**Hand-over after the customer visit: fenced picking cell with two delta robots and suction grippers**

The customer packs chilled meals at many sites. It runs its machines itself and pays for every repair, so wear parts must be changeable on site without measuring the robot again. It wants 150 cells a year.

Packs weigh up to 1 kg, measure 200 × 150 mm and have flat lids. Their tops pass 550 mm above the floor.

Each robot:
- 3 kg payload, gripper included
- work space 800 mm across and 300 mm high
- up to 5 g with full payload
- turns packs ±360° at 3,500°/s, reached within 0.2 s
- repeatability ±0.1 mm
- tool flange to ISO 9409-1-40-4-M6
- IP67, washed down daily
- an arm that runs away at full speed must not break its drive

The cell:
- at most 2.75 × 2.2 m on the floor with the door shut, 2.15 m high, 1,000 kg
- a conveyor runs straight through. Its envelope is 650 mm wide and reaches from 200 to 700 mm above the floor. The site supplies the guard tunnels.
- safety distances to ISO 13857
- cleaners go in, so the way in is at least 650 mm wide. Opening it stops both robots.
- nobody may be shut in: it must open from inside without key or tool
- up to three people each hang their own padlock (7 mm shackle) to keep it from closing

The site provides control cabinets, 200 V three-phase, vacuum at −0.7 bar and blow-off air at 2 bar through 8 mm hoses.

Price aim: €95,000 a cell without cabinets, with no more than €150,000 of tooling for the whole product. Processes and suppliers are open.

## Design

## Where the 5 g lands

The shoulder drives stay still, so the platform end decides the loads. Lifting 3 kg at 5 g puts 3 × 9.81 × 6 = 177 N on the tool flange; I use 180 N. A rod carries an estimated 260 N in the middle of the work space and 820 N at its lower rim. The rim sizes the joints.

With a shoulder circle of 125 mm radius, arms of 330 and rods of 700, the work space needs arms from 39° up to 79° down. The rods swing sideways by asin(400/700) = 35°, and the ball sockets allow 39°.

## Turning the pack without carrying the motor

| Question | Chosen | Alternative | Why it loses |
|---|---|---|---|
| Wrist drive | Pod between two rods, short shaft to the platform | Motor on the platform | 2.9 kg × 5 g = 142 N more at the rods; the pod hangs 610 mm up the 700 mm rods, so the elbows carry most of it |
| | | Telescopic shaft from the base | It must grow from 638 to 1,019 mm: 380 mm of sliding spline over open food |
| Upper arm stop | Hydraulic absorber | Rubber buffer | 171 J in 23 mm is 7.4 kN on average; rubber's rising force peaks near twice that |
| Large castings | Sand cast | Pressure die cast | Dies for base, lid, housing and arm would use up the tooling limit |
| Frame | Welded stainless box section | Bolted aluminium profile | Its grooves hold wash water |

The pod hangs in the upper tie alone, so bowing rods can't force it out of line. Its shaft slides only 2 mm each way in a universal joint. On the platform, 14- and 24-tooth bevel gears bring the motion onto the tool axis.

## Torque at the four axes

| Axis | Needed | Given |
|---|---|---|
| Shoulder, holding 3 kg | 43 N m (estimate) | 4.3 × 32 × 0.94 = 129 N m rated; brake 4 × 32 = 128 N m |
| Shoulder, 5 g at the lower rim | 305 N m (estimate), plus the drive's own inertia | 12 × 32 × 0.94 = 361 N m peak; reducer 480 N m |
| Wrist | 0.0074 kg m² (pack 0.0052, the rest estimated for the gripper) × 305 rad/s² = 2.3 N m, plus the drive's own inertia | 3 N m rated, 9 N m peak at the joint's worst bend |

Shoulder motors turn at 640/6 × 32 = 3,413 rpm, under their 3,500. The reducers are bought sealed planetary units whose own bearings carry the arms.

## Stopping a runaway arm

At 640°/s an arm with its load has ½ × 2.13 × 11.17² = 133 J (inertia estimated). The motor, still driving, adds 361 × 0.105 = 38 J. The upper absorber takes 210 J. It pushes on the arm itself, so the reducer feels only the motor and its rotor, an estimated 1,000 N m. The lower elastomer damper takes 160 J against an estimated 145, because three arms that come down together hardly move the platform there. Its 12 kN at 97 mm makes 1,164 N m. The reducer stands 1,200 in an emergency.

The screws must hold as much. Sixteen M5 on the reducer's case hold 16 × 8 kN × 0.15 × 67.5 mm = 1,296 N m by friction. Eleven M8 on the arm hold 11 × 26 kN × 0.15 × 31.5 mm = 1,351 N m. A 3 mm steel ring spreads the M8 heads over the cast hub.

## Ball joints that a fitter can renew

Each 19 mm ball runs in a snapped-on acetal liner. Once the pair's springs and ties are off, prising off the socket's lid frees the rod, and a new liner goes in without touching the rod's set length. Springs pull the two sockets of a pair together, and tie plates stop the rods from spinning.

The stud is most stressed just inside the flare of its neck, 13.4 mm from the ball's centre and 9.75 thick: 820 × 13.4 / 91 mm³ = 121 MPa.

## A door that can't trap anyone

The door is a 10 mm clear pane on a continuous hinge. It reaches down to 15 mm above the floor, so the doorway needs no sill. A stop on the jamb backs its lower corner, which 50 N would otherwise push in by some 130 mm (estimate). Nothing holds that corner outward yet: the latch sits 1.2 m higher, so fingers under the pane can bend it out by some 100 mm (estimate), and the switch doesn't notice. Its outside latch rides in a slot. A red lever inside pushes it 8.2 mm toward the jamb, off its catch. A red blade swings up to a staple and takes three padlocks; it then lands on the jamb and keeps the door about 45 mm ajar. With the door shut, the jamb blocks the blade, so it can't lock anyone in.

## Pieces and how they are made

| Pieces | Material | Process |
|---|---|---|
| Base, lid, drive housings, upper arms, pod cover | Aluminium A356 | Sand cast with drafted walls, machined, painted |
| Motor covers, motor housings, pod case | A356 | Gravity die cast in simple dies |
| Platform | A356 | Investment cast, for its leaning boss and bowl |
| Sockets | Stainless 304 | Investment cast |
| Ball studs, tool flange, bevel pinion | Stainless 420 | Turned, hardened, ground |
| Bevel wheel | 16MnCr5 | Turned, teeth milled, case-hardened |
| Rods | Bought carbon tube, 303 ends | Bonded in a jig |
| Liners, socket lids | Acetal | Moulded, 3,600 of each a year |
| Gear plates, stop blocks | 6061 | Milled |
| Tie plates, door fittings, skirts | 304 | Laser-cut, some bent |
| Door stop | 304 flat bar | Sawn, rounded, welded to the jamb |
| Frame | 304 box section | Sawn, TIG welded, ends capped |
| Panes | PET | Laser-cut |

The shoulder motors' stators and rotors, the wrist motor, brakes, reducers, bearings, seals, universal joint, rotary union, cups, hinge, latch and beam pad are bought.

## Water, wires and air

Static gaskets are 2 mm thick in 1.6 mm rebates, so the screws clamp metal on metal. Power and encoder cables run inside the base and down through each housing. One cable arches over the elbow to the pod. Four 8 mm hoses follow a rod to the rotary union; thin hoses go on to the cups, with a filter in each vacuum line.

Two cups hold 2 × 95 = 190 N, and a 1 kg pack lifted at 5 g asks 59 N.

## Building and repairing

1. Weld and anchor the frame.
2. Build each drive on the bench with its arm, hang it under the base by four M10, and bolt the base to its ring by nine M12.
3. Shim the bevel gears, then fit platform, rods, pod, ties and springs.
4. Fit gripper, hoses, panes, beam pad and door. A 6 mm pin through arm and housing sets each shoulder's zero.

A motor is reached under one cover with six screws. The connector plate unplugs from its looms.

## Check

| Target | Verdict |
|---|---|
| 3 kg, 800 × 300 mm | Met for each robot by itself; its least gap to the frame is about 16 mm (estimate). At the top left of the work space a turning 200 × 150 mm pack clears the left portal bar by only 5 mm, so it must be gripped at its middle. The frame's welding error comes off these 5 mm and must be worked out before release |
| 5 g with 3 kg | Missed: estimated 4.8 g in the middle, 4.4 g at the lower rim. Each shoulder motor needs about 12 × 5/4.4 = 13.6 N m at peak, plus its heavier rotor's share; the stops must then be worked out again |
| ±360°, 3,500°/s in 0.2 s | Met by calculation: the joint bends 42° at the rim, and for even turning there the wrist motor must reach 3,500 × 6.86 / 6 / cos 42° = 5,385 rpm. It runs up to 6,000; one of 5,000 would end at about 3,250°/s |
| ±0.1 mm | To be tested; one arc minute in the reducer is 0.1 mm at the elbow |
| Tool flange | Met: four M6 and a 6 mm pin on a 40 mm circle, 50 mm spigot, 25 mm recess |
| IP67 | To be tested |
| Runaway arm | Met by calculation upward. Downward with all three arms together the reducer has only 3% in hand, so that is to be tested. Missed when one arm alone drives down: up to 350 J (estimate) can bottom the damper, and drive, rods and sockets must then be inspected. The lower stop needs a hydraulic absorber for at least 350 J, which is too long for the damper's place between arm and base; its new place, its stroke and its load on the reducer must be worked out |
| Floor, height | Met: 2.50 × 2.00 m over feet and handle, of 2.75 × 2.2 m; 1.92 m high, of 2.15 m |
| 1,000 kg | To be weighed: about 920 kg budgeted, 955 with the roof; the heavier motors and stops and some 3 kg for the door's upright come on top |
| Conveyor | Met: opening 740 wide, from 170 to 740 mm above the floor |
| 1 kg packs | Met for lifting, 190 N against 59 N; sideways grip on wet lids to be tested. There 5 g asks 49 N, so a friction of 49 / (190 − 10) = 0.27, and wet surfaces give about 0.2 to 0.3: if the lids give less, the gripper needs larger cups |
| Pack tops at 550 mm | Met: cups reach from 747 down to 447 mm |
| ISO 13857 | Missed as delivered: open above 1.70 m. A fixed roof of clear panes must close it, at some 35 kg; it must lie above the elbows, which rise past 1.70 m, let hoses and cables through and close the corners round the mount rings. At the floor, skirts and door leave 15 mm for wash water, where bare rails would leave 120. Slots up to 20 mm need 120 mm of distance, and the cups stay over 400 mm away; on a sloping floor the gap is to be checked at each site. The door's lower corner can still be pulled out far beyond 20 mm. A steel upright of 30 × 30 × 2 mm box section on the pane, from the buffer down past the latch, must stiffen it; 50 N would bend that by about 7 mm (estimate). Its place among the door's fittings must be worked out |
| Way in, 650 mm | Met: about 730, and 710 at the door's lower stop. The floor runs through level, since a 170 mm sill could trip people when it is wet. One stoops under a beam at 1,550, whose edge has a 12 mm foam pad |
| Stop on opening | Met: a coded switch feeds both controllers. Whether the arms stand still before someone reaches them (ISO 13855) isn't shown: the stopping time must be worked out, and if it is too long, the door needs a guard lock that still opens from inside |
| Escape, three padlocks | Met: the lever's 8.2 mm frees the latch without key or tool, and three 9 mm holes take the 7 mm shackles |
| Wear parts changed on site | Met for ball joints, cups and tie bushes. A loose pair of bevel gears would have to be shimmed, so pairs come ready built into retainer and cartridge, each seat faced to one fixed mounting distance within 0.05 mm. The old shim stays. Old and new pair can be off in opposite ways, so the play of 0.08 mm moves by 0.04 at most |
| Price, tooling | Not costed, so neither the €95,000 nor the €150,000 is shown; both must be worked out from suppliers' prices before release. Sand casting, laser-cut fittings and bought drives are meant to serve them |

One more trade-off: the robots hang 1,010 mm apart to save floor. Their sockets or packs can meet there: the facing rims lie 210 mm apart, and two packs turned corner to corner need 250. So the site's controllers must share an interference zone, which is still to be programmed: only one platform at a time may come within 50 mm of its facing rim, which leaves 10 mm between the packs.

The model that follows doesn't have the roof, the door's upright, the stronger shoulder motors and the new lower stop yet. All four hold up its release: roof and upright protect people, the lower stop a drive, and without the new motors the customer's 5 g stay missed.

design.py (build123d, millimetres) builds the pieces and their assembly, and ends with product, the parts list, where each made piece names the folder of its shop programs. Its other words: bodies: what moves as one, the first standing still; joins: how the copies of a body hold; joints: a tree, each at 0 in the pose drawn; stops: copies that meet at the end of a range; loops: pins that close a linkage; couples: gears, screws, belts and cables; springs: their two ends; order: each copy with the way it comes from, and how far; show: about six seconds of the product at work; stands: false if it is held, hung or bolted down; mounted: what a wall, door or bench holds; yearly: how many are made in a year; spec: the ratings, loads, sizes and flows of such a product; drives: what moves each axis; tools: tool points with their payload; harnesses: wires and cables with their ends, holds and runs, cut to length. Part 1 of 6:

FILE: design.py
"""Picking cell with two sealed four-axis delta robots (3 kg, 800 x 300 work space), each with a two-cup suction gripper."""

import functools
import math
from collections import defaultdict, namedtuple

from build123d import *


Holes = namedtuple("Holes", "places d depth kind pitch", defaults=("through", 0))  # kind: through, blind, seat, bore, tap, tap through, ream, ream through
Turned = namedtuple("Turned", "outside inside", defaults=((),))  # (diameter, z) or (diameter, z, radius of the arc that ends there, negative if hollow), z rising
COARSE = {3: 0.5, 4: 0.7, 5: 0.8, 6: 1, 8: 1.25, 10: 1.5, 12: 1.75}  # ISO 261
G_EIGHTH = (9.73, 0.907)  # ISO 228 G1/8: diameter, pitch
DRILL_POINT = 140
STANDING = (Align.CENTER, Align.CENTER, Align.MIN)
HANGING = (Align.CENTER, Align.CENTER, Align.MAX)


def sin(angle):
    return math.sin(math.radians(angle))


def cos(angle):
    return math.cos(math.radians(angle))


def tan(angle):
    return math.tan(math.radians(angle))


def polar(radius, angle):
    return radius * cos(angle), radius * sin(angle)


def ring_of(count, circle, first=0):
    return [polar(circle / 2, first + 360 * k / count) for k in range(count)]


def facing(way, *points):
    """Places whose z axis points the given way, out of the metal."""
    return [Plane(origin=point, z_dir=way).location for point in points]


def on_top(z, points=((0, 0),)):
    return [Pos(x, y, z) for x, y in points]


def underneath(z, points=((0, 0),)):
    return [Pos(x, y, z) * Rot(180, 0, 0) for x, y in points]


def stepped(start, *steps, edge=0.5, bore=False):
    """Outline of a stepped shaft or bore from (diameter, end) steps, with a lead-in chamfer on each edge that stands out."""
    side, points, low = -1 if bore else 1, [], start
    for k, (d, high) in enumerate(steps):
        rises = [side * (d - steps[j][0]) / 2 if 0 <= j < len(steps) else 9 for j in (k - 1, k + 1)]
        first, last = (edge if rise >= 1.5 * edge else 0 for rise in rises)
        points += [(d - 2 * side * first, low)] * bool(first) + [(d, low + first), (d, high - last)] + [(d - 2 * side * last, high)] * bool(last)
        low = high
    return points


def journal(bearing):
    return bearing[0] + 0.01  # k5


def ring_seat(bearing):
    return bearing[1] - 0.01  # M7 for the bearing that locates a shaft, since warm aluminium grows away from the ring


def sliding_seat(bearing):
    return bearing[1] + 0.02  # G7 for the one that floats


def ring_room(places, ring, spread=0):
    """The counterbore in which an O-ring seals against a flat face; round a spigot it needs room to spread."""
    return Holes(places, ring[0] + 2 * ring[1] + spread, SQUEEZED * ring[1], "seat")


def ring_groove(ring, bore, land, z):
    """The two steps of a spigot's outline that make an O-ring's groove about z."""
    return (land, z - 0.7 * ring[1]), (bore - 2 * SQUEEZED * ring[1], z + 0.7 * ring[1])


def drain_holes(face, sunk, wall):
    """The spot face, window, seal and threads of a drain cover."""
    seat = face * Pos(0, 0, -sunk)
    return {"drain face": Holes([face], DRAIN_FACE_D, sunk, "seat"), "drain seal": ring_room([seat], RISER_RING), "drain window": Holes([seat], DRAIN_WINDOW_D, wall, "seat"),
            "drain threads": Holes([seat * Pos(*spot) for spot in DRAIN_SCREWS], 4, 7, "tap")}


# ---------------------------------------------------------------- Axes and links
# The work space is 800 across and reaches 300 down from the platform as drawn. In it the arms stay between 39 degrees up and 79 down, the rods
# swing 35 degrees sideways (the sockets allow 39), and the universal joint bends 42. With 3 kg a shoulder holds 43 N m, and its brake 128.
# The platform is driven at up to 5 g, which with 3 kg gives a rod 260 N in the middle and 820 N at the lower rim, where a reducer carries 305 N m.
ROBOT_X, SHOULDER_Z = 505, 1522
SHOULDER_R, ARM, ROD, PAIR, PLATFORM_R = 125, 330, 700, 150, 70
LEGS = (0, 120, 240)  # the first one carries the wrist drive
ARM_RAISED, ARM_HIGHEST, ARM_LOWEST, OVERTRAVEL = 19, 40, 90, 0.5  # the buffers stand so far beyond the controller's limits
JOINT_BEND = 42
ELBOW_R, ELBOW_Z = SHOULDER_R + ARM * cos(ARM_RAISED), ARM * sin(ARM_RAISED)
LEAN = math.degrees(math.asin((ELBOW_R - PLATFORM_R) / ROD))
PLATFORM_Z = ELBOW_Z - ROD * cos(LEAN)
LEFT_TOOL_TURN = 75

# ---------------------------------------------------------------- Bought bearings and seals: bore, outside, width
B6005, B6003, B6805, B6900 = (25, 47, 12), (17, 35, 10), (25, 37, 7), (10, 22, 6)
SEAL_24, SEAL_28, SEAL_10 = (24, 40, 7), (28, 40, 7), (10, 22, 7)
WAVE_WASHER, WAVE_SHEET, BEARING_SHIM = (29, 34.6, 1.7), 0.4, (25, 35, 0.3)  # the washer at its working height, 3.8 when free
WAVE_PRESS = 0.15
KEY_5, KEY_3, PRESS = (5, 5, 16, 3), (3, 3, 10, 1.8), 0.03  # DIN 6885 A: width, height, length, depth in the shaft
RISER_RING, HANGER_RING, REDUCER_RING = (34, 2), (12, 2), (110, 2)  # O-rings as bore and cord
CARTRIDGE_RING, RETAINER_RING, STEM_RING = (31, 1.5), (51, 1.5), (10, 1.5)
GASKET, GASKET_W, SQUEEZED = 2, 5, 0.8  # every static seal lies in a rebate, so that its screws clamp metal on metal
REBATE = SQUEEZED * GASKET

# ---------------------------------------------------------------- Shoulder drive: z along the axis toward the motor, x inward, y up
HOUSING_R, HOUSING_TOP, HOUSING_ROUND = 104, 145, 28
NOSE_Z, SUMP_Z, HOUSING_Z, PLATE_Z = 16, 42, 130, 150
SUMP_R, SUMP_TOP, SUMP_CORNER = 87, 108, 20  # the dry room round the reducer, which catches what might leak from it
DUCT, DUCT_D, DUCT_Z = (62, 80), 28, 88  # cable way past the reducer
SHOULDER_RATIO, REDUCER_EFFICIENCY, SHOULDER_TORQUE = 32, 0.94, (4.3, 12)  # the motor's rated and peak N m
REDUCER_FACE, REDUCER_SEAT, REDUCER_FLANGE, REDUCER_BACK, REDUCER_END = 9, 40, 48, 103, 136
OUTPUT_D, REDUCER_PILOT, REDUCER_FLANGE_D, REDUCER_D, SUN_D = 80, 110, 145, 120, 36  # flange reducer, size 110
REDUCER_SCREWS = ring_of(16, 135, 11.25)  # grade 12.9, tightened to 8 kN
INPUT_D, INPUT_FROM, CLAMP_D, CLAMP_Z, CLAMP_W, CLAMP_Y, CLAMP_SLIT, CLAMP_CHEEK = 19, 95, 48, 112, 16, 16, 1.5, 6  # the reducer's clamping hub
HUB_D, HUB_FACE, HUB_BACK, HUB_WEB, HUB_ROOM_D = 144, 12, -36, -4, 104
ARM_MID, ARM_WALL = (HUB_FACE + HUB_BACK) / 2, 5
BUFFER, BUFFER_END_D, BUFFER_STUD = (43, 38), 26, (8, 1.25, 0, -10)  # a hollow elastomer barrel, which bulges to 55 at the end of its stroke
STOP_R, STOP_ANGLE, STOP_BLOCK = 97, 60, (40, 50, 48)  # the lower stop
STOP = Rot(0, 0, STOP_ANGLE) * Pos(STOP_R, BUFFER[1] + STOP_BLOCK[1] / 2, NOSE_Z) * Rot(180, 0, 0)  # the middle of the block's foot, on the housing's nose
STOP_SCREWS, STOP_DOWEL = [(-10, 0), (10, 0)], [(0, -16)]
STOP_BLOCK_HOLES = {
    "screw holes": Holes(on_top(STOP_BLOCK[2], STOP_SCREWS), 11, STOP_BLOCK[2]),
    "dowel hole": Holes(underneath(0, STOP_DOWEL), 8.03, 12, "ream"),
    "buffer thread": Holes(facing((0, 1, 0), (0, STOP_BLOCK[1] / 2, NOSE_Z - ARM_MID)), BUFFER_STUD[0], 12, "tap"),
}
STOP_LUG = Rot(0, 0, STOP_ANGLE - ARM_LOWEST - OVERTRAVEL)  # on the arm's hub; its face meets the buffer square
ZERO_HOLE = STOP_LUG * Pos(85, -13)  # a 6 mm pin through lug and housing sets the arm as drawn, for mastering the encoder
DRAIN_COVER, DRAIN_COVER_T, DRAIN_FACE_D, DRAIN_WINDOW_D, DRAIN_SCREWS = 50, 6, 68, 30, ring_of(4, 51, 45)
DRAIN_COVER_HOLES = {"plug thread": Holes(on_top(DRAIN_COVER_T), 12, DRAIN_COVER_T, "tap through", 1.5), "screw holes": Holes(on_top(DRAIN_COVER_T, DRAIN_SCREWS), 4.5, DRAIN_COVER_T)}
STOCK, SPOT_FACE = 2.5, 1.5  # on the machined faces of sand castings, and under their screws
HANGER_SCREWS = [(-55, 60), (-55, 102), (86, 60), (86, 112)]  # x, z on the housing's top
HANGER_DOWELS = [(-75, 81), (30, 60)]
PLATE_SCREWS = [(-45, 135), (50, 135), (-95.5, 38), (95.5, 38), polar(95.5, 245), polar(95.5, 295)]
PLATE_DOWEL = [(-94, 118)]
COVER_Z, COVER_FLANGE, COVER_END, COVER_WALL, COVER_DRAFT, COVER_ROUND = PLATE_Z, 13, 316, 4, 3, 5
Gable = namedtuple("Gable", "half outer_eave inner_eave ridge")  # round below the axis, with a roof that rises to a point above it
COVER_FOOT, COVER_FACE, COVER_CORNERS = Gable(90, 64, 88, (18, 130)), Gable(77, 54, 58, (10, 113)), (44, 44, 10)  # radii at the two eaves and the ridge
COVER_RIM, COVER_SEAT, COVER_POCKET = HOUSING_R - COVER_FOOT.half, 6, 10  # the screws lie sunk in pockets of the rim
COVER_TAPER = math.degrees(math.atan2(COVER_FOOT.half - COVER_FACE.half, COVER_END - COVER_Z))
COVER_SCREWS = [(-40, 103), (58, 115), (-97.5, -2), (97.5, -2), polar(97.5, 235), polar(97.5, 305)]
HANGERS = facing((0, 1, 0), *[(x, HOUSING_TOP, z) for x, z in HANGER_SCREWS])
HOUSING_HOLES = {
    "reducer seat": Holes(on_top(SUMP_Z), REDUCER_FLANGE_D + 3, SUMP_Z - REDUCER_SEAT, "seat"),
    "reducer seal": ring_room(on_top(REDUCER_SEAT), REDUCER_RING, spread=1.2),
    "reducer bore": Holes(on_top(REDUCER_SEAT), REDUCER_PILOT, REDUCER_SEAT - NOSE_Z + 0.5, "bore"),
    "reducer threads": Holes(on_top(REDUCER_SEAT, REDUCER_SCREWS), 5, 13, "tap"),
    "plate threads": Holes(on_top(HOUSING_Z, PLATE_SCREWS), 6, 14, "tap"),
    "plate dowel": Holes(on_top(HOUSING_Z, PLATE_DOWEL), 6, 10, "ream"),
    "stop threads": Holes([STOP * Pos(*spot) for spot in STOP_SCREWS], 10, 20, "tap"),
    "stop dowel": Holes([STOP * Pos(*spot) for spot in STOP_DOWEL], 8, 14, "ream"),
    "zero face": Holes([Rot(0, 0, -ARM_RAISED) * ZERO_HOLE * spot for spot in underneath(NOSE_Z)], 10, 6, "seat"),
    "zero hole": Holes([Rot(0, 0, -ARM_RAISED) * ZERO_HOLE * spot for spot in underneath(NOSE_Z + 6)], 6.02, 9, "ream"),
    "riser seal": ring_room(facing((0, 1, 0), (DUCT[0], HOUSING_TOP, DUCT_Z)), RISER_RING),
    "cable riser": Holes(facing((0, 1, 0), (DUCT[0], HOUSING_TOP, DUCT_Z)), DUCT_D, HOUSING_TOP - SUMP_TOP + 7, "seat"),
    "hanger seals": ring_room(HANGERS, HANGER_RING),
    "hanger threads": Holes(HANGERS, 10, 21, "tap"),  # their drill points end 10 above the room
    "hanger dowels": Holes(facing((0, 1, 0), *[(x, HOUSING_TOP, z) for x, z in HANGER_DOWELS]), 6, 10, "ream"),
    "key face": Holes(facing((1, 0, 0), (HOUSING_R, CLAMP_Y, CLAMP_Z)), 22, 3, "seat"),
    "key port": Holes(facing((1, 0, 0), (HOUSING_R - 3, CLAMP_Y, CLAMP_Z)), 12, 17, "tap through", 1.5),  # for the screw of the clamping hub
    **drain_holes(Pos(0, -HOUSING_R, DUCT_Z) * Rot(90, 0, 0), 5, 16),
}
REDUCER_CASE_HOLES = {
    "screw holes": Holes(on_top(REDUCER_FLANGE, REDUCER_SCREWS), 5.5, REDUCER_FLANGE - REDUCER_SEAT),
    "key window": Holes(facing((1, 0, 0), (REDUCER_D / 2, CLAMP_Y, CLAMP_Z)), 14, 20),
}
CLAMP_HOLES = {
    "screw seat": Holes(facing((1, 0, 0), (CLAMP_D / 2, CLAMP_Y, CLAMP_Z)), 10.5, CLAMP_D / 2 - CLAMP_CHEEK, "seat"),
    "screw hole": Holes(facing((1, 0, 0), (CLAMP_CHEEK, CLAMP_Y, CLAMP_Z)), 6.4, CLAMP_CHEEK),
    "thread": Holes(facing((1, 0, 0), (-CLAMP_SLIT / 2, CLAMP_Y, CLAMP_Z)), 6, 20, "tap through"),
}
MOTOR_SQUARE, MOTOR_PILOT, MOTOR_BOLTS = 130, REDUCER_PILOT, ring_of(4, 145, 45)  # servo flange 130: pilot 110, four M8 on 145
PLATE_HOLES = {
    "register": Holes(on_top(PLATE_Z), MOTOR_PILOT, PLATE_Z - HOUSING_Z + 0.5, "bore"),  # the one bore lines up motor and reducer
    "cable duct": Holes(on_top(PLATE_Z, [DUCT]), DUCT_D, PLATE_Z - HOUSING_Z + 0.5, "seat"),
    "screw holes": Holes(on_top(PLATE_Z, PLATE_SCREWS), 6.6, PLATE_Z - HOUSING_Z),
    "screw seats": Holes(on_top(PLATE_Z, PLATE_SCREWS), 11, 7, "seat"),
    "motor threads": Holes(on_top(PLATE_Z, MOTOR_BOLTS), 8, 14, "tap"),
    "cover threads": Holes(on_top(PLATE_Z, COVER_SCREWS), 5, 11, "tap"),
    "dowel hole": Holes(underneath(HOUSING_Z, PLATE_DOWEL), 6.2, 8, "blind"),  # it only clocks the plate
}
*ARM_BOLTS, ARM_DOWEL = ring_of(12, 63, 30)  # the reducer's ISO 9409-1-63 flange with eleven M8 of grade 12.9, tightened to 26 kN
OUTPUT_HOLES = {"arm threads": Holes(underneath(REDUCER_FACE, ARM_BOLTS), 8, 14, "tap"), "arm dowel": Holes(underneath(REDUCER_FACE, [ARM_DOWEL]), 6, 10, "ream")}
COVER_HOLES = {"screw holes": Holes(underneath(COVER_Z, COVER_SCREWS), 5.5, COVER_SEAT)}

# ---------------------------------------------------------------- Shoulder servo motor: z from its flange face
MOTOR_FLANGE, MOTOR_D, MOTOR_CORNERS_D, MOTOR_END, SHIELD_END = 13, 131, 165, 58, 70
STATOR_D, STATOR_Z, STACK, WINDING, STATOR_BORE, ROTOR_D, ROTOR_BORE = 115, 22, 25, 6.5, 87, 85.8, 72
FRONT_BEARING_Z, ROTOR_KEY_Z, REAR_BEARING_Z, BRAKE_KEY_Z, SHAFT_END, MAGNET_Z = 1, 33, 56, 85, 110, 120.5
WAVE_WASHER_Z = REAR_BEARING_Z + B6003[2]  # the rear bearing floats, and the washer loads both with 60 N
ROTOR_SEAT_D, SHRINK = 26, 0.05  # the aluminium hub keeps half of this at 100 C, and is keyed
BRAKE_D, BRAKE_L, BRAKE_BORE, BRAKE_SCREWS = 87, 42.3, 14, ring_of(3, 72, 90)
SHIELD_ANGLE, SHIELD_CIRCLE = 20, 123
SHIELD_SCREWS, CAP_SCREWS = ring_of(4, SHIELD_CIRCLE, SHIELD_ANGLE), ring_of(3, SHIELD_CIRCLE, 5)
LEAD_ANGLE = 0
LEAD_WAY, MOTOR_SOCKET, SOCKET_CUT_OUT, MOTOR_SOCKET_H, MOTOR_SOCKET_SUNK = polar(50.5, LEAD_ANGLE), polar(42, LEAD_ANGLE), (15, 21), 7, 5
CAP_R, CAP_END, CAP_WALL, CAP_EAR = 57, 122, 2.5, 3
ENCODER_Z, ENCODER_BOARD, ENCODER_SCREWS, BOARD = 126, (48, 56), [(-19, 0), (19, 0)], 1.6
MOTOR_HOUSING = Turned(stepped(-3, (MOTOR_PILOT - 0.08, 0), (MOTOR_CORNERS_D, MOTOR_FLANGE), (MOTOR_D, MOTOR_END)),
                       stepped(-3, (42, FRONT_BEARING_Z), (ring_seat(B6005), FRONT_BEARING_Z + B6005[2]), (STATOR_D - 3.5, STATOR_Z), (STATOR_D + 0.06, MOTOR_END), bore=True))
MOTOR_HOUSING_HOLES = {"bolt holes": Holes(underneath(0, MOTOR_BOLTS), 9, MOTOR_FLANGE), "shield threads": Holes(on_top(MOTOR_END, SHIELD_SCREWS), 4, 12, "tap")}
END_SHIELD = Turned(stepped(MOTOR_END - 3, (STATOR_D + 0.02, MOTOR_END), (MOTOR_D, SHIELD_END)),
                    stepped(MOTOR_END - 3, (sliding_seat(B6003), WAVE_WASHER_Z + WAVE_WASHER[2] + BEARING_SHIM[2]), (26, SHIELD_END), bore=True))
END_SHIELD_HOLES = {
    "screw holes": Holes(on_top(SHIELD_END, SHIELD_SCREWS), 4.5, SHIELD_END - MOTOR_END),
    "lead way": Holes(on_top(SHIELD_END, [LEAD_WAY]), 10, SHIELD_END - MOTOR_END + 3),
    "cap threads": Holes(on_top(SHIELD_END, CAP_SCREWS), 4, SHIELD_END - MOTOR_END, "tap through"),
    "brake threads": Holes(on_top(SHIELD_END, BRAKE_SCREWS), 4, 9.5, "tap"),
}
MOTOR_SHAFT = Turned(stepped(INPUT_FROM - PLATE_Z, (INPUT_D - 0.01, -2), (journal(B6005), FRONT_BEARING_Z + B6005[2]), (31, STATOR_Z - 5),
                             (ROTOR_SEAT_D + SHRINK, STATOR_Z + STACK + 2), (22, REAR_BEARING_Z), (journal(B6003), SHIELD_END + 6), (BRAKE_BORE, 96), (10, SHAFT_END), edge=0.4))
MOTOR_SHAFT_HOLES = {"holder pocket": Holes(on_top(SHAFT_END), 6.1, 6, "seat")}
MAGNET_HOLDER = Turned(stepped(SHAFT_END - 5.5, (6, SHAFT_END), (10, MAGNET_Z + 2), edge=0.4))  # keeps the steel shaft out of the encoder's field
MAGNET_HOLDER_HOLES = {"magnet pocket": Holes(on_top(MAGNET_Z + 2), 6.1, 2, "seat")}
ROTOR_HUB = Turned(stepped(STATOR_Z - 5, (ROTOR_BORE + 5, STATOR_Z - 2), (ROTOR_BORE - 0.05, STATOR_Z + STACK + 2)), stepped(STATOR_Z - 5, (ROTOR_SEAT_D, STATOR_Z + STACK + 2), bore=True))

# ---------------------------------------------------------------- Upper arm: on the drive's axis, reaching along -x
ARM_ROWS = [(40, -52, 52, 46), (115, -30, 43, 46), (190, -16, 36, 45), (265, -7, 32, 43), (346, -5, 30, 40)]  # from the shoulder, lower edge, upper edge, width
ELBOW_D, STUD_REACH, CORE_HOLE_D = 26, 25, 12
STUD_FACE = PAIR / 2 - STUD_REACH
HUB_CAP_D, HUB_CAP_T, HUB_CAP_SCREWS = 136, 3, ring_of(6, 124, 30)
ARM_TIP, ELBOW_CAP_D, ELBOW_CAP_T, ELBOW_CAP_SCREWS = (-344, 13, ARM_MID), 31, 2, ring_of(4, 23, 45)
ELBOW_CAP = Pos(*ARM_TIP) * Rot(0, -90, 0)
CLIP_Z, ARM_CLIPS, CLIP_BOSS = ARM_MID - 24, [(-175, 9), (-298, 17)], 14
PRESSURE_RING = (38, 81.6, 3)  # spreads the load of the screw heads over the cast hub
STOP_LUG_OUTLINE, STOP_LUG_W = [(40, 0), (40, -42), (108, -20), (112, 0)], 36
ARM_HOLES = {
    "register": Holes(on_top(HUB_FACE), OUTPUT_D, HUB_FACE - REDUCER_FACE, "bore"),
    "bolt holes": Holes(on_top(REDUCER_FACE, ARM_BOLTS), 9, REDUCER_FACE - HUB_WEB + 2),
    "dowel hole": Holes(on_top(REDUCER_FACE, [ARM_DOWEL]), 6.02, 7, "ream"),
    "zero hole": Holes([ZERO_HOLE * Pos(0, 0, ARM_MID + STOP_LUG_W / 2)], 6.02, STOP_LUG_W, "ream through"),
    "bolt seat": Holes(underneath(HUB_WEB - 2), 82, 2, "seat"),
    "cap threads": Holes(underneath(HUB_BACK, HUB_CAP_SCREWS), 5, 11, "tap"),
    "clip seats": Holes(underneath(CLIP_Z - 2, ARM_CLIPS), 18, 2, "seat"),
    "clip threads": Holes(underneath(CLIP_Z, ARM_CLIPS), 4, 6.5, "tap"),
    "inner stud thread": Holes(on_top(ARM_MID + STUD_FACE, [(-ARM, 0)]), 10, 16, "tap"),
    "outer stud thread": Holes(underneath(ARM_MID - STUD_FACE, [(-ARM, 0)]), 10, 16, "tap"),
    "elbow cap threads": Holes([ELBOW_CAP * Pos(*spot) for spot in ELBOW_CAP_SCREWS], 3, 7.5, "tap"),
}

# ---------------------------------------------------------------- Base: z from the plane of the shoulder axes
BASE_UNDER, BASE_FLOOR, BASE_WAIST, BASE_EAVE, LUG_Z, BASE_TOP = 149, 163, 232, 252, 235, 278  # a drum up to the waist, and a brim that spreads from it
BASE_FOOT_R, BASE_WAIST_R, BASE_R, BASE_RIM, LUG_R, LUG_W, LUG_ANGLE = 256, 264, 340, 18, 400, 130, -50
BASE_WALL, BASE_ROUNDS = 13, (32, 16, 8)  # at the drum's foot, the waist and the eave
HAUNCH_FROM, HAUNCH_BACK = NOSE_Z - ARM_MID, HOUSING_R - SHOULDER_R  # over each drive a haunch takes up the housing's outline, and flares into the brim and a lug
HAUNCH_ROWS = [(HOUSING_TOP - STOCK, 162, 229, 6), (178, 171, 234, 10), (214, 191, 245, 20), (BASE_EAVE, 222, 264, 38)]  # height, end, front, radius between these two
LUG_BOLTS = [polar(374, LUG_ANGLE + leg + turn) for leg in LEGS for turn in (-6, 0, 6)]
LUG_DOWELS = [polar(388, LUG_ANGLE + leg + 3) for leg in LEGS[:2]]
LID_Z, LID_FLANGE, LID_TOP, LID_WALL, LID_SCREWS = BASE_TOP, 11, 311, 14, ring_of(9, 2 * BASE_R - 15, 10)
EYE_BOSSES = ring_of(4, 500, 45)
PANEL, PANEL_T, PANEL_Z, PANEL_SEAL, PANEL_WINDOW = (260, 150), 3, 315, (230, 120), (220, 86)  # connector plate
PANEL_SCREWS = [(x, y) for x in (-116, -58, 0, 58, 116) for y in (-67, 67)] + [(-122, 0), (122, 0)]
LID_TOOLING = [(x, y) for x in (-85, 85) for y in (-49, 49)]  # the lid is held by these on the router; they lie inside the gasket
POWER_INLET, SIGNAL_INLET, BATTERY = (0, 0), (-72, 0), (72, 0)
BACKUP_CELL, CELL_SEAT, BATTERY_THREAD = (26.2, 50), -26, (34, 1.5, 4, 12)  # IEC R14; it stands 10 out of its holder for the fingers
EARTH_SCREW, EARTH_STUDS, RING_TERMINAL = (124, -130), [(38, -31), (-38, -31)], 0.8
JUNCTION_BOARD, JUNCTION_POSTS, POST_H = (110, 80), [(x, y) for x in (-49, 49) for y in (-34, 34)], 10
ENCODER_HEADERS = [(28, -28), (20, 30), (-44, -12), (-20, -30)]  # on the junction board, for J1 to J4
ENCODER_NETS = ("+5V", "GND", "A", "B", "VBAT", "SCREEN")
SIGNAL_NETS = ("VIN", "GND", "A1", "B1", "A2", "B2", "A3", "B3", "A4", "B4", "SCREEN")
# The drain's window is flush with the floor. Collars keep water out of the cable risers, and the earth screw and the outlet's potted joints stand higher still.
WRIST_OUTLET, OUTLET_THREAD, OUTLET_FLANGE = (-48, -SHOULDER_R), (16, 1.5, 0, -24), 23
RISER_COLLAR, EARTH_BOSS, THREAD_BOSS = (40, 6), (18, 10), (10, 3)  # diameter at the top, and height
EARTH_Z = BASE_FLOOR + EARTH_BOSS[1] - SPOT_FACE
ABSORBER_AT, ABSORBER_STROKE, ABSORBER_OUT = (220, 34), 23, 40  # the upper stop: where it meets the arm's back, and how far its button stands out of the seat
ABSORBER_THREAD, ABSORBER_NUT = (25, 1.5, 8, -94), (30, 8)  # it is set in its thread to the cast arm, sealed, and locked by the nut
CHANNEL, CHANNEL_ABOVE, CHANNEL_WALL = (52, 110), 26, 20  # its seat is a scoop in the drum's foot
TIP_ROOM, TIP_GAP, TIP_WALL = (48, 60), 2.5, 10  # under the brim, for the arm's tip at the end of the stroke


def over_arms(raised, reach, height):
    """A place above each arm when it stands at that angle, facing its back."""
    return [Rot(0, 0, leg) * Pos(0, -SHOULDER_R) * Rot(-raised, 0, 0) * Pos(0, -reach, height) * Rot(180, 0, 0) for leg in LEGS]


ABSORBER_SEATS = over_arms(ARM_HIGHEST + OVERTRAVEL, ABSORBER_AT[0], ABSORBER_AT[1] + ABSORBER_OUT)
CHANNELS = [seat * Pos(0, CHANNEL_ABOVE - CHANNEL[1] / 2) for seat in ABSORBER_SEATS]
TIP_ROOMS = over_arms(ARM_HIGHEST + OVERTRAVEL + math.degrees(math.atan2(ABSORBER_STROKE, ABSORBER_AT[0])), ARM, ARM_ROWS[-1][2] + TIP_GAP)


def encoder_nets(axis):
    return [net + str(axis) * (net in "AB") for net in ENCODER_NETS]


def round_the_base(points):
    """Points given beside the first leg, repeated at all three."""
    return [(x * cos(leg) - y * sin(leg), x * sin(leg) + y * cos(leg)) for leg in LEGS for x, y in points]


def over_housings(points):
    return round_the_base([(z - ARM_MID, x - SHOULDER_R) for x, z in points])


BASE_CLIP = (50, -105)
PAD, PAD_MIDDLE = (PLATE_Z - NOSE_Z, 2 * HOUSING_R), ((NOSE_Z + PLATE_Z) / 2 - ARM_MID, -SHOULDER_R)  # the machined underside of a haunch
RISERS = over_housings([(DUCT[0], DUCT_Z)])
BASE_HOLES = {
    "hanger holes": Holes(underneath(HOUSING_TOP, over_housings(HANGER_SCREWS)), 11, BASE_FLOOR - HOUSING_TOP),
    "hanger dowels": Holes(underneath(HOUSING_TOP, over_housings(HANGER_DOWELS)), 6.02, 7, "ream"),
    "cable risers": Holes(underneath(HOUSING_TOP, RISERS), DUCT_D + 2, BASE_FLOOR + RISER_COLLAR[1] - HOUSING_TOP + 1, "seat"),
    "absorber threads": Holes(ABSORBER_SEATS, ABSORBER_THREAD[0], CHANNEL_WALL, "tap through", ABSORBER_THREAD[1]),
    "outlet face": Holes(underneath(BASE_UNDER, [WRIST_OUTLET]), OUTLET_FLANGE + 3, SPOT_FACE, "seat"),
    "outlet thread": Holes(underneath(BASE_UNDER + SPOT_FACE, [WRIST_OUTLET]), OUTLET_THREAD[0], BASE_FLOOR - BASE_UNDER - SPOT_FACE, "tap through", OUTLET_THREAD[1]),
    "lug seats": Holes(underneath(LUG_Z, LUG_BOLTS), 22, 2, "seat"),
    "lug holes": Holes(on_top(BASE_TOP, LUG_BOLTS), 13.5, BASE_TOP - LUG_Z - 2),
    "lug dowels": Holes(on_top(BASE_TOP, LUG_DOWELS), 8, 14, "ream"),
    "hanger seats": Holes(on_top(BASE_FLOOR, over_housings(HANGER_SCREWS)), 22, SPOT_FACE, "seat"),
    "lid threads": Holes(on_top(BASE_TOP, LID_SCREWS), 6, 13, "tap"),
    "board threads": Holes(on_top(BASE_FLOOR, JUNCTION_POSTS), 3, 8, "tap"),
    "earth face": Holes(on_top(EARTH_Z + SPOT_FACE, [EARTH_SCREW]), EARTH_BOSS[0] + 4, SPOT_FACE, "seat"),
    "earth thread": Holes(on_top(EARTH_Z, [EARTH_SCREW]), 5, 8.5, "tap"),
    "clip threads": Holes(on_top(BASE_FLOOR, round_the_base([BASE_CLIP])), 4, 8, "tap"),
    **drain_holes(underneath(BASE_UNDER)[0], SPOT_FACE, BASE_FLOOR - BASE_UNDER),
}
LID_HOLES = {
    "screw holes": Holes(on_top(LID_Z + LID_FLANGE, LID_SCREWS), 6.6, LID_FLANGE),
    "screw seats": Holes(on_top(LID_Z + LID_FLANGE, LID_SCREWS), 12, SPOT_FACE, "seat"),
    "plate threads": Holes(on_top(PANEL_Z, PANEL_SCREWS), 5, 11, "tap"),
    "tooling holes": Holes(on_top(PANEL_Z, LID_TOOLING), 5.5, PANEL_Z - LID_TOP + LID_WALL),
    "eye bolt threads": Holes(on_top(LID_TOP + 16, EYE_BOSSES), 10, 15, "tap"),
}

# ---------------------------------------------------------------- Rods: z from a ball's centre along the rod
BALL_D, NECK_D, STUD_COLLAR, STUD_FLATS, STUD_THREAD = 19, 9.5, (17, 5), 15, (10, 1.5, -14, -3)  # 120 MPa reversing in the ground neck; the tempered bar endures 280
NECK_FOOT, NECK_R, BALL_BLEND = 14.5, 16, 1.5  # the neck runs into collar and ball without a corner
BLEND_ANGLE = math.degrees(math.asin((NECK_D / 2 + BALL_BLEND) / (BALL_D / 2 + BALL_BLEND)))
NECK_Z = STUD_COLLAR[1] + math.sqrt(NECK_R**2 - (NECK_R - (NECK_FOOT - NECK_D) / 2) ** 2), STUD_REACH - (BALL_D / 2 + BALL_BLEND) * cos(BLEND_ANGLE)
STUD_SHANK = [(8, -14), (10, -13), (10, -3), (7.8, -3), (7.8, -0.8), (9.4, 0), *stepped(0, STUD_COLLAR, edge=0.3)]
BALL_STUD = Turned([*STUD_SHANK, (NECK_FOOT, STUD_COLLAR[1]), (NECK_D, NECK_Z[0], -NECK_R), (NECK_D, NECK_Z[1]),
                    (BALL_D * sin(BLEND_ANGLE), STUD_REACH - BALL_D / 2 * cos(BLEND_ANGLE), -BALL_BLEND), (BALL_D, STUD_REACH, BALL_D / 2), (0, STUD_REACH + BALL_D / 2, BALL_D / 2)])
HEAD_D, HEAD_MOUTH, HEAD_BACK, LINER_D, LINER_BACK, SOCKET_LID_D = 25, -3, 13, 21.5, 10.5, 12
SHANK_D, SOCKET_L, SOCKET_COLLAR, SPRING_AT, SPRING_BOSS, GREASE_D = 15, 74, (18, 11), 50, (12, 20), 10.5
ROD_THREAD = (12, 1.25, SOCKET_L - 11, SOCKET_L + 6)  # each socket is set to a gauge on this thread and locked; then ends and collars are bonded in a jig
SOCKET_HOLES = {
    "liner seat": Holes(facing((-1, 0, 0), (HEAD_MOUTH, 0, 0)), LINER_D, LINER_BACK - HEAD_MOUTH, "bore"),  # steel backs the liner on both sides of the ball's equator: 12 MPa at most
    "lid hole": Holes(facing((-1, 0, 0), (HEAD_MOUTH, 0, 0)), SOCKET_LID_D + 1, HEAD_BACK - HEAD_MOUTH),
    "pin hole": Holes(facing((0, 1, 0), (0, SPRING_BOSS[1] / 2, SPRING_AT)), 6, SPRING_BOSS[1], "ream through"),
    "rod thread": Holes(on_top(SOCKET_L), ROD_THREAD[0], 12, "tap", ROD_THREAD[1]),
}
LINER_PRESS, LINER_PLAY = 0.09, 0.14  # the liner snaps onto the ball first; the socket, pushed over it, locks its lip and leaves 0.05 of its play
LINER_SLITS = (6, 1, 5)  # count, width, depth: they let the lip open over the ball, and none lies in line with the rod
BARB_D, BARB_Z, BARB_TIP = SOCKET_LID_D + 0.6, LINER_BACK - 0.9, LINER_BACK - 2  # the lid snaps into the liner and keeps the socket on it; prised off, it frees the rod
LINER_PARTING = HEAD_MOUTH + LINER_SLITS[2] + 0.5  # just past the slits, so that one half of the mould forms them whole
LINER = Turned([(LINER_D + LINER_PRESS, HEAD_MOUTH), (LINER_D + LINER_PRESS, LINER_PARTING), (LINER_D, 4.5), (LINER_D - 6, LINER_BACK)],
               [(BARB_D + 0.2, HEAD_MOUTH), (BARB_D + 0.2, BARB_Z), (SOCKET_LID_D, BARB_Z), (SOCKET_LID_D, LINER_BACK)])
SOCKET_LID = Turned([(SOCKET_LID_D - 0.3, BARB_TIP), (BARB_D, BARB_Z - 0.2), (BARB_D, BARB_Z), (SOCKET_LID_D - 0.1, BARB_Z), (SOCKET_LID_D - 0.1, HEAD_BACK),
                     (SOCKET_LID_D + 3, HEAD_BACK), (SOCKET_LID_D + 3, HEAD_BACK + 0.5), (SOCKET_LID_D + 1.6, HEAD_BACK + 1.2)],
                    [(GREASE_D, BARB_TIP), (GREASE_D - 0.2, HEAD_BACK), (0, HEAD_BACK), (0, HEAD_BACK + 1.2)])
TUBE_D, TUBE_BORE, TUBE_FROM, LONG_TUBE_FROM, SPIGOT_L, GLUE = 13, 10, 95, 125, 25, 0.15
ROD_RELIEF = (10.2, 83)  # 80 MPa reversing from the pod, on 55 steady from the springs; it runs out in a cone, and 303 bears 240 without end
ROD_STUD = [(ROD_RELIEF[0], ROD_THREAD[2]), (ROD_THREAD[0], ROD_THREAD[2] + 0.9), (ROD_THREAD[0], ROD_THREAD[3]), (ROD_RELIEF[0], ROD_THREAD[3] + 0.9), ROD_RELIEF, (ROD_THREAD[0], 84.5), (TUBE_D, 85)]
ROD_END = Turned(ROD_STUD + [(SHANK_D, 86)] + stepped(86, (SHANK_D, TUBE_FROM), (TUBE_BORE - GLUE, TUBE_FROM + SPIGOT_L))[2:])
LONG_ROD_END = Turned(ROD_STUD + stepped(85, (TUBE_D, 99), (SHANK_D, LONG_TUBE_FROM), (TUBE_BORE - GLUE, LONG_TUBE_FROM + SPIGOT_L))[2:])
SPRING_D, SPRING_WIRE, SPRING_COILS, SPRING_FREE, SPRING_SIDE, HOOK_GROOVE_D = 12, 1.8, 54, 120, 14, 4  # 57 N each, at 320 MPa
SPRING_L = PAIR + HOOK_GROOVE_D + SPRING_WIRE
PIN_KNURL = 9.5  # half the length of the knurled middle
PIN_END = [(6 + PRESS, PIN_KNURL), (5.8, 10.5), *stepped(10.5, (5.8, SPRING_SIDE - 1.2), (HOOK_GROOVE_D, SPRING_SIDE + 1.2), (5.8, SPRING_SIDE + 4), edge=0.3)[2:]]
SPRING_PIN = Turned([(d, -z) for d, z in PIN_END[::-1]] + PIN_END)
MIDDLE_TIE, UPPER_TIE = 340, ROD - 90  # from the lower balls
TIE_GAP, TIE_BOLT, TIE_SLOT = 30, 38, (18, 6)
Tie = namedtuple("Tie", "width thickness pivots slots")
TIES = {"Tie plate": Tie(16, 3, (-PAIR / 2, PAIR / 2), (-56, -20, 20, 56)), "Upper tie plate": Tie(20, 4, (-PAIR / 2, 0, PAIR / 2), ())}  # 75 MPa beside the pod's pivot
BUSH, JOURNAL_D = (6, 8, 4, 12, 1), 5.95  # bore, outside, length, flange, its thickness
TIE_HOLES = {name: {"bush seats": Holes(on_top(tie.thickness, [(x, 0) for x in tie.pivots]), BUSH[1], tie.thickness, "ream through")} for name, tie in TIES.items()}
CHEEK = TIE_GAP / 2 - BUSH[4] - 0.125  # 0.25 of end play
PIVOT_COLLAR = Turned(stepped(-CHEEK - 4.5, (JOURNAL_D, -CHEEK), (18, CHEEK), (JOURNAL_D, CHEEK + 4.5)))
PIVOT_COLLAR_HOLES = {"rod hole": Holes(facing((0, 1, 0), (0, 9, 0)), TUBE_D + GLUE, 18.5, "bore")}
TIE_SPACER = Turned(stepped(-TIE_GAP / 2, (9, TIE_GAP / 2)))
TIE_SPACER_HOLES = {"front thread": Holes(on_top(TIE_GAP / 2), 4, 10, "tap"), "back thread": Holes(underneath(-TIE_GAP / 2), 4, 10, "tap")}

# ---------------------------------------------------------------- Wrist pod: z from the line of the lower balls along the rods, -y outward
# The pod hangs in the upper tie alone and lines itself up on the universal joint, however the rods bow. Its shaft steers it: at 5 g that is 33 N at the joint,
# and 13 N m (130 MPa in the plain ground round) at the gearhead's clamping hub, which runs in a crossed roller bearing. The squares carry only torque.
POD, POD_NECK, POD_ROOM, POD_STOCK = (74, 92), (29, 25), (64, 68), 1.5
POD_LOW, POD_FLOOR, POD_SEAM, POD_HIGH = 368, 390, 432, UPPER_TIE + 8
# The capsule's sections are ellipses: height, width, depth. It is round-nosed below the seam, and above it tapers into the neck between the tie plates.
POD_CASE_ROWS = [(POD_LOW, 20, 22), (372, 40, 46), (380, 58, 68), (392, 68.5, 82), (410, 72.5, 89), (POD_SEAM + POD_STOCK, *POD)]
POD_COVER_ROWS = [(POD_SEAM - POD_STOCK, *POD), (465, 73, 92), (500, 71, 90), (530, 67, 86), (554, 61, 77), (572, 52, 59), (584, 43, 38), (596, 36, 27.5), (607, 32, 25.6), (POD_HIGH, *POD_NECK)]
POD_CASE_ROOM = [(POD_FLOOR + POD_STOCK, 60.5, 61), (POD_SEAM + POD_STOCK, *POD_ROOM)]
POD_COVER_ROOM = [(POD_SEAM - POD_STOCK, *POD_ROOM), (465, 63.5, 72), (500, 61.5, 75), (530, 58, 73), (552, 52.5, 66), (567, 44, 51), (576, 26, 28)]
POD_SCREWS, POD_DOWELS = [(x, y) for x in (-13, 13) for y in (-37, 37)], [(0, -40), (0, 40)]
POD_SCREW_Z, GEARHEAD_SCREW_Z = POD_SEAM - 21, POD_FLOOR - 9
GEARHEAD_D, GEARHEAD_TOP, GEARHEAD_PILOT, GEARHEAD_RATIO, GEARHEAD_SCREWS = 58, 446, 32, 4, ring_of(4, 46, 45)
SHAFT_HUB_D, SHAFT_HUB_Z, SHAFT_HUB_CHEEK, SHAFT_HUB_SCREWS = 30, (391, 409), 4, [(8.5, 395.5), (8.5, 403.5)]  # the gearhead's clamping hub, and its screws as y, z
WRIST_MOTOR_TOP, WRIST_MOTOR_SCREWS = 520, ring_of(4, 51, 45)
POD_SOCKET_Z, POD_SOCKET_Y = 546, -40.6
TRUNNION_SEAT, TRUNNION_D, TRUNNION_SPIGOT = 11, 8, 10.5  # both trunnions are pressed into one hole, reamed through the neck
POD_SOCKET_THREAD, POD_SOCKET_FLANGE = (20, 1.5, 0, -10), 28  # the motor's two plugs, 15 across their corners, pass its hole of 18.5
POD_PANEL, POD_PANEL_Y, POD_PANEL_Z = (66, 26), -41.5, 484  # a shallow recess in the cover's face
SHAFT_D, SHAFT_TOP, SQUARE, SQUARE_FIT = 10, 422, 8, 7.99  # hardened and ground squares carry the torque
WRIST_TORQUE, WRIST_EFFICIENCY, WRIST_SOCKETS = (0.64, 1.9), 0.93, {"power": (-10, 10, 10, 9), "encoder": (8, 14.4, 5.7, 4.5)}  # the motor's sockets as x, width, height, depth


def trunnion_holes(z):
    faces = {f"{name} trunnion face": Holes(facing((0, side, 0), (0, side * (TRUNNION_SEAT + 2), z)), 11, 2, "seat") for name, side in (("front", -1), ("back", 1))}
    return {**faces, "trunnion hole": Holes(facing((0, -1, 0), (0, -TRUNNION_SEAT, z)), TRUNNION_D, 2 * TRUNNION_SEAT, "ream through")}


POD_CASE_HOLES = {
    "gearhead face": Holes(on_top(POD_FLOOR + POD_STOCK), GEARHEAD_D + 2, POD_STOCK, "seat"),
    "gearhead register": Holes(on_top(POD_FLOOR), GEARHEAD_PILOT, 3.5, "bore"),
    "seal bore": Holes(on_top(POD_FLOOR - 3.5), SEAL_10[1], 7.5, "bore"),
    "dowel holes": Holes(on_top(POD_SEAM, POD_DOWELS), 3, 6, "ream"),
    "shaft way": Holes(underneath(POD_LOW), SHAFT_D + 2, POD_FLOOR - POD_LOW - 11),
    "gearhead screw seats": Holes(underneath(POD_LOW, GEARHEAD_SCREWS), 8, GEARHEAD_SCREW_Z - POD_LOW, "seat"),
    "gearhead screw holes": Holes(on_top(POD_FLOOR, GEARHEAD_SCREWS), 4.5, 10),
    "cover screw seats": Holes(underneath(POD_LOW, POD_SCREWS), 10, POD_SCREW_Z - POD_LOW, "seat"),
    "cover screw holes": Holes(on_top(POD_SEAM, POD_SCREWS), 4.5, POD_SEAM - POD_SCREW_Z),
}

POD_COVER_HOLES = {
    "cover threads": Holes(underneath(POD_SEAM, POD_SCREWS), 4, 11, "tap"),
    "dowel holes": Holes(underneath(POD_SEAM, POD_DOWELS), 3.02, 5, "ream"),
    "socket face": Holes(facing((0, -1, 0), (0, POD_SOCKET_Y - 2.5, POD_SOCKET_Z)), POD_SOCKET_FLANGE + 6, 2.5, "seat"),
    "socket thread": Holes(facing((0, -1, 0), (0, POD_SOCKET_Y, POD_SOCKET_Z)), POD_SOCKET_THREAD[0], 10, "tap through", POD_SOCKET_THREAD[1]),
    **trunnion_holes(UPPER_TIE),
}
TRUNNION = Turned(stepped(TRUNNION_SEAT - TRUNNION_SPIGOT, (TRUNNION_D + PRESS, TRUNNION_SEAT), (10.5, CHEEK), (JOURNAL_D, CHEEK + 4.5), edge=0.3))
YOKE_R, YOKE_ROOM_R, YOKE_W, YOKE_HUB, YOKE_PIN_Z = 20.5, 15.5, 10, (18, 31), 25.5
SHAFT_FOOT = YOKE_PIN_Z - 6
SLIP_SQUARE, SLIP_HUB, SLIP = 36, 42, 2  # the shaft slides so far each way in the greased, sealed hub of the upper yoke
SHAFT_HUB_HOLES = {
    "screw seats": Holes(facing((1, 0, 0), *[(SHAFT_HUB_D / 2, *spot) for spot in SHAFT_HUB_SCREWS]), 7.5, SHAFT_HUB_D / 2 - SHAFT_HUB_CHEEK, "seat"),
    "screw holes": Holes(facing((1, 0, 0), *[(SHAFT_HUB_CHEEK, *spot) for spot in SHAFT_HUB_SCREWS]), 4.3, SHAFT_HUB_CHEEK),
    "threads": Holes(facing((1, 0, 0), *[(-CLAMP_SLIT / 2, *spot) for spot in SHAFT_HUB_SCREWS]), 4, 13, "tap through"),
}
DRIVE_SHAFT = Turned(stepped(SHAFT_FOOT, (SHAFT_D - 0.02, SHAFT_TOP)))
DRIVE_SQUARES = [(SHAFT_FOOT, SLIP_SQUARE + SLIP), (SHAFT_HUB_Z[1] + 1, SHAFT_TOP)]  # at the motor's peak 40 MPa where it slides in the yoke, and 55 in the gearhead

# ---------------------------------------------------------------- Platform and wrist: z from the plane of the lower balls
INPUT_LEAN = 30
INPUT = Pos(0, -PLATFORM_R, 0) * Rot(INPUT_LEAN, 0, 0)  # the universal joint's centre lies on the line of the two balls
BAR, NOTCH, BOWL_R, BOWL_ROOM_R, BOWL_FLOOR, WRIST_R, WRIST_UNDER, DOME_Z = 20, 50, 62, 54, -33, 36, -76, -30
BAND_R, BAND_Z, DRAINS, DRAIN_D = 30, -24, [polar(44.5, angle) for angle in (-32, 38, 90, 142, 180, 212)], 15
BEVEL_MODULE, BEVEL_PINION, BEVEL_WHEEL, BEVEL_FACE, BEVEL_BACKLASH = 2, 14, 24, 7, 0.08  # 0.04 modules, 11 minutes of arc at the tool, set by the shim under the cartridge
PINION_CONE = math.degrees(math.atan2(sin(INPUT_LEAN), BEVEL_WHEEL / BEVEL_PINION + cos(INPUT_LEAN)))
Bevel = namedtuple("Bevel", "teeth cone apex heel")
WRIST_PINION = Bevel(BEVEL_PINION, PINION_CONE, -PLATFORM_R / sin(INPUT_LEAN), -68)
WRIST_WHEEL = Bevel(BEVEL_WHEEL, INPUT_LEAN - PINION_CONE, -PLATFORM_R / tan(INPUT_LEAN), -52)
WRIST_RATIO = GEARHEAD_RATIO * BEVEL_WHEEL / BEVEL_PINION
CARTRIDGE_D, CARTRIDGE_TOP, CARTRIDGE_END, INPUT_BEARING_Z, CARTRIDGE_RING_Z = 34, -32, -65, -47, -59  # along the input shaft
CARTRIDGE_FLANGE, CARTRIDGE_SCREWS, INPUT_BOSS_D = (47, 3), ring_of(4, 41, 45), 48  # four screws clamp the cartridge on its shim
MESH_SHIM = (CARTRIDGE_D + 0.3, CARTRIDGE_FLANGE[0], 1)  # chosen from 0.4 to 1.6 thick; a tenth moves the play by 0.014, so the range makes up for 0.11 of error between the bores
CARTRIDGE_SEAT = CARTRIDGE_TOP - CARTRIDGE_FLANGE[1] - MESH_SHIM[2]
CARTRIDGE_HOLES = {"screw holes": Holes(on_top(CARTRIDGE_TOP, CARTRIDGE_SCREWS), 3.4, CARTRIDGE_FLANGE[1])}
WRIST_SPRING, WRIST_SPRING_SHEET = (30, 36.6, 2.5), 0.9  # at its working height, 4.3 when free; the upper bearing floats under it, and 0.2 of scatter moves its 180 N by 20
UPPER_BEARING_Z, LOWER_BEARING_Z, WRIST_KEY_Z, RETAINER_RING_Z, GEAR_ROOM_D = -49, -72, -57, -72, 54
FLANGE_Z, FLANGE_D, FLANGE_SCREWS, FLANGE_PIN, FLANGE_RECESS, WRIST_BORE = -93, 50, ring_of(4, 40, 45), [(20, 0)], (25, 6), 18  # ISO 9409-1-40-4-M6 with 50 h8 and 25 H7
RETAINER_SCREWS, TORQUE_PIN_AT, TORQUE_PIN_Z, TORQUE_PIN_THREAD, TORQUE_PIN_FLATS = ring_of(4, 62, 45), (50, 2), -66, (6, 1, 2, 11), (8, -19)
TORQUE_PIN = Turned(stepped(-38, (5.95, -27), (10, 0), (4.6, TORQUE_PIN_THREAD[2]), (TORQUE_PIN_THREAD[0], TORQUE_PIN_THREAD[3]), edge=0.4))
LOWER_STUDS = [Rot(0, 0, leg) * facing((side, 0, 0), (side * STUD_FACE, -PLATFORM_R, 0))[0] for leg in LEGS for side in (1, -1)]
PLATFORM_HOLES = {
    "retainer face": Holes(underneath(WRIST_UNDER - 1), 2 * WRIST_R + 1, 1, "seat"),
    "gear room": Holes(underneath(WRIST_UNDER), GEAR_ROOM_D, UPPER_BEARING_Z - WRIST_UNDER, "bore"),
    "bearing seat": Holes(underneath(UPPER_BEARING_Z), sliding_seat(B6805), B6805[2] + WRIST_SPRING[2], "bore"),
    "spindle way": Holes(underneath(UPPER_BEARING_Z + B6805[2] + WRIST_SPRING[2]), 31, 3, "seat"),
    "retainer threads": Holes(underneath(WRIST_UNDER, RETAINER_SCREWS), 3, 8, "tap"),
    "torque pin thread": Holes(underneath(TORQUE_PIN_Z, [TORQUE_PIN_AT]), 6, 13, "tap"),
    "seal bore": Holes(on_top(DOME_Z), SEAL_24[1], 7.5, "bore"),
    "cartridge face": Holes([INPUT * Pos(0, 0, CARTRIDGE_TOP)], INPUT_BOSS_D + 1, CARTRIDGE_TOP - CARTRIDGE_SEAT, "seat"),
    "cartridge bore": Holes([INPUT * Pos(0, 0, CARTRIDGE_SEAT)], CARTRIDGE_D, 41, "bore"),
    "cartridge threads": Holes([INPUT * spot for spot in on_top(CARTRIDGE_SEAT, CARTRIDGE_SCREWS)], 3, 10, "tap"),
    "stud seats": Holes([stud * Pos(0, 0, 2) for stud in LOWER_STUDS], 18, 2, "seat"),
    "stud threads": Holes(LOWER_STUDS, 10, 16, "tap"),
}


def bevel_diameter(bevel, z, height):
    """Diameter at z of the cone that lies so many modules above the pitch cone."""
    reach = BEVEL_MODULE * bevel.teeth / 2 / sin(bevel.cone)
    return 2 * (z - bevel.apex) * tan(bevel.cone + math.degrees(math.atan(height * BEVEL_MODULE / reach)))


def tip_cone(bevel):
    return [(bevel_diameter(bevel, z, 1), z) for z in (bevel.heel - BEVEL_FACE, bevel.heel)]


CARTRIDGE_FIT, RETAINER_FIT = CARTRIDGE_D - 0.04, GEAR_ROOM_D - 0.04
CARTRIDGE = Turned(stepped(CARTRIDGE_END, *ring_groove(CARTRIDGE_RING, CARTRIDGE_D, CARTRIDGE_FIT, CARTRIDGE_RING_Z),
                           (CARTRIDGE_FIT, CARTRIDGE_SEAT + MESH_SHIM[2]), (CARTRIDGE_FLANGE[0], CARTRIDGE_TOP), edge=0.3),
                   stepped(CARTRIDGE_END, (sliding_seat(B6900), CARTRIDGE_END + B6900[2]), (19, INPUT_BEARING_Z), (ring_seat(B6900), CARTRIDGE_TOP), edge=0.3, bore=True))
PINION_SHAFT = Turned([*tip_cone(WRIST_PINION), (13, WRIST_PINION.heel), (13, CARTRIDGE_END), (journal(B6900), CARTRIDGE_END),
                       (journal(B6900), -41), (9.6, -41), (9.6, -39.9), (SHAFT_D - 0.02, -39.9), (SHAFT_D - 0.02, -SHAFT_FOOT - 0.5), (SHAFT_D - 1, -SHAFT_FOOT)])  # groove for DIN 471 10 x 1
PINION_SQUARES = [(-YOKE_HUB[1] - 0.3, -SHAFT_FOOT)]
PINION_SHAFT_HOLES = {"pin hole": Holes(facing((1, 0, 0), (SHAFT_D / 2, 0, -YOKE_PIN_Z)), 3, SHAFT_D)}
WHEEL_BORE = journal(B6805) - PRESS  # shrunk on, it holds 70 N m without its key
BEVEL_WHEEL_BLANK = Turned([(30, LOWER_BEARING_Z + B6805[2]), (32, LOWER_BEARING_Z + B6805[2] + 1), (32, WRIST_WHEEL.heel - BEVEL_FACE), *tip_cone(WRIST_WHEEL),
                            (32, WRIST_WHEEL.heel), (32, UPPER_BEARING_Z - 1), (30, UPPER_BEARING_Z)],
                           stepped(LOWER_BEARING_Z + B6805[2], (WHEEL_BORE, UPPER_BEARING_Z), edge=0.3, bore=True))
SPINDLE = Turned([*stepped(FLANGE_Z, (FLANGE_D, FLANGE_Z + 9), (SEAL_28[0], LOWER_BEARING_Z), (journal(B6805), -42), edge=0.4)[:-2],
                  (journal(B6805), -42), (23.9, -42), (23.9, -40.7), (journal(B6805), -40.7), (journal(B6805), -38.5),  # groove for DIN 471 25 x 1.2
                  (SEAL_24[0], -38), (SEAL_24[0], -29), (SEAL_24[0] - 1, -28)],  # the bearings pass clear over this seal track
                 [(FLANGE_RECESS[0] + 1, FLANGE_Z), *stepped(FLANGE_Z + 0.5, (FLANGE_RECESS[0], FLANGE_Z + FLANGE_RECESS[1]), (WRIST_BORE, -28), edge=0, bore=True)])
SPINDLE_HOLES = {"tool threads": Holes(underneath(FLANGE_Z, FLANGE_SCREWS), 6, 9, "tap through"), "tool pin hole": Holes(underneath(FLANGE_Z, FLANGE_PIN), 6, 9, "ream through")}
RETAINER = Turned(stepped(WRIST_UNDER - 5, (2 * WRIST_R - 2, WRIST_UNDER), *ring_groove(RETAINER_RING, GEAR_ROOM_D, RETAINER_FIT, RETAINER_RING_Z), (RETAINER_FIT, LOWER_BEARING_Z + B6805[2]), edge=0.3),
                  stepped(WRIST_UNDER - 5, (SEAL_28[1], LOWER_BEARING_Z - 1.5), (34, LOWER_BEARING_Z), (ring_seat(B6805), LOWER_BEARING_Z + B6805[2]), edge=0.3, bore=True))
RETAINER_HOLES = {"screw holes": Holes(underneath(WRIST_UNDER - 5, RETAINER_SCREWS), 3.4, 5)}

# ---------------------------------------------------------------- Gripper
UNION_D, UNION_CORE_D, UNION_RING, UNION_UNDER = 74, 56, (-118, -96), -131
UNION_TURN, COUPLING_TURN = {"right": 0, "left": 90}, {"right": 290, "left": 225}  # either of the ring's two forks takes the torque pin, and the hose coupling swivels
HOSE_ARM, HOSE_ARM_ANGLE, COUPLING_D, COUPLING_DROP, COUPLING_L, COUPLING_DIP = (98, 26, 10), 210, 24, 13, 24, 25
COUPLING_MOUTH = Pos(0, 0, -COUPLING_DROP) * Rot(0, 90 + COUPLING_DIP, 0) * Pos(0, 0, COUPLING_L)
COUPLING_STEM, SWITCH_L = (16, 1, 7), 24
UNION_RING_HOLES = {
    "switch port": Holes(facing((-1, 0, 0), (-UNION_D / 2, 6, -106)), 5, 4.5, "tap"),
    "coupling port": Holes(underneath(UNION_RING[0], [polar(HOSE_ARM[0], HOSE_ARM_ANGLE)]), COUPLING_STEM[0], COUPLING_STEM[2] + 1.5, "tap through", COUPLING_STEM[1]),
}
# A plate under the union carries a block for each cup, and between the blocks lies the body with the gauge. Each block has a filter on its outer side.
GRIPPER_PLATE_T, GRIPPER_UNDER, GRIPPER_SCREWS = 6, -200, [(0, -28), (0, 28)]
CUP_X, GAUGE_Z, STEM_PORT_Z, STEM_D, STEM_END, CUP_BAR_T = 43, -171, -210, 20, -224, 3
CUPS, STEM_RING_ROOM = [(-CUP_X, 0), (CUP_X, 0)], SQUEEZED * STEM_RING[1]  # the two cups hold three times what 1 kg of goods asks at 5 g
CUP_BLOCK, CUP_BLOCK_TOP, CUP_BLOCK_BEVEL = (24, 40), UNION_UNDER - GRIPPER_PLATE_T, 8
CUP_BLOCKS = [Rot(0, 0, turn) * Pos(CUP_X, 0) for turn in (180, 0)]
BLOCK_SCREWS, CROSS_SCREWS = [(0, -13), (0, 13)], [(10, GAUGE_Z - 11), (10, GAUGE_Z + 11)]  # down through the plate as x, y; across into the body as y, z
GRIPPER, GRIPPER_BEVEL, CROSS_SCREW_SEAT = (2 * CUP_X - CUP_BLOCK[0], 30, 42), 4, 4.5
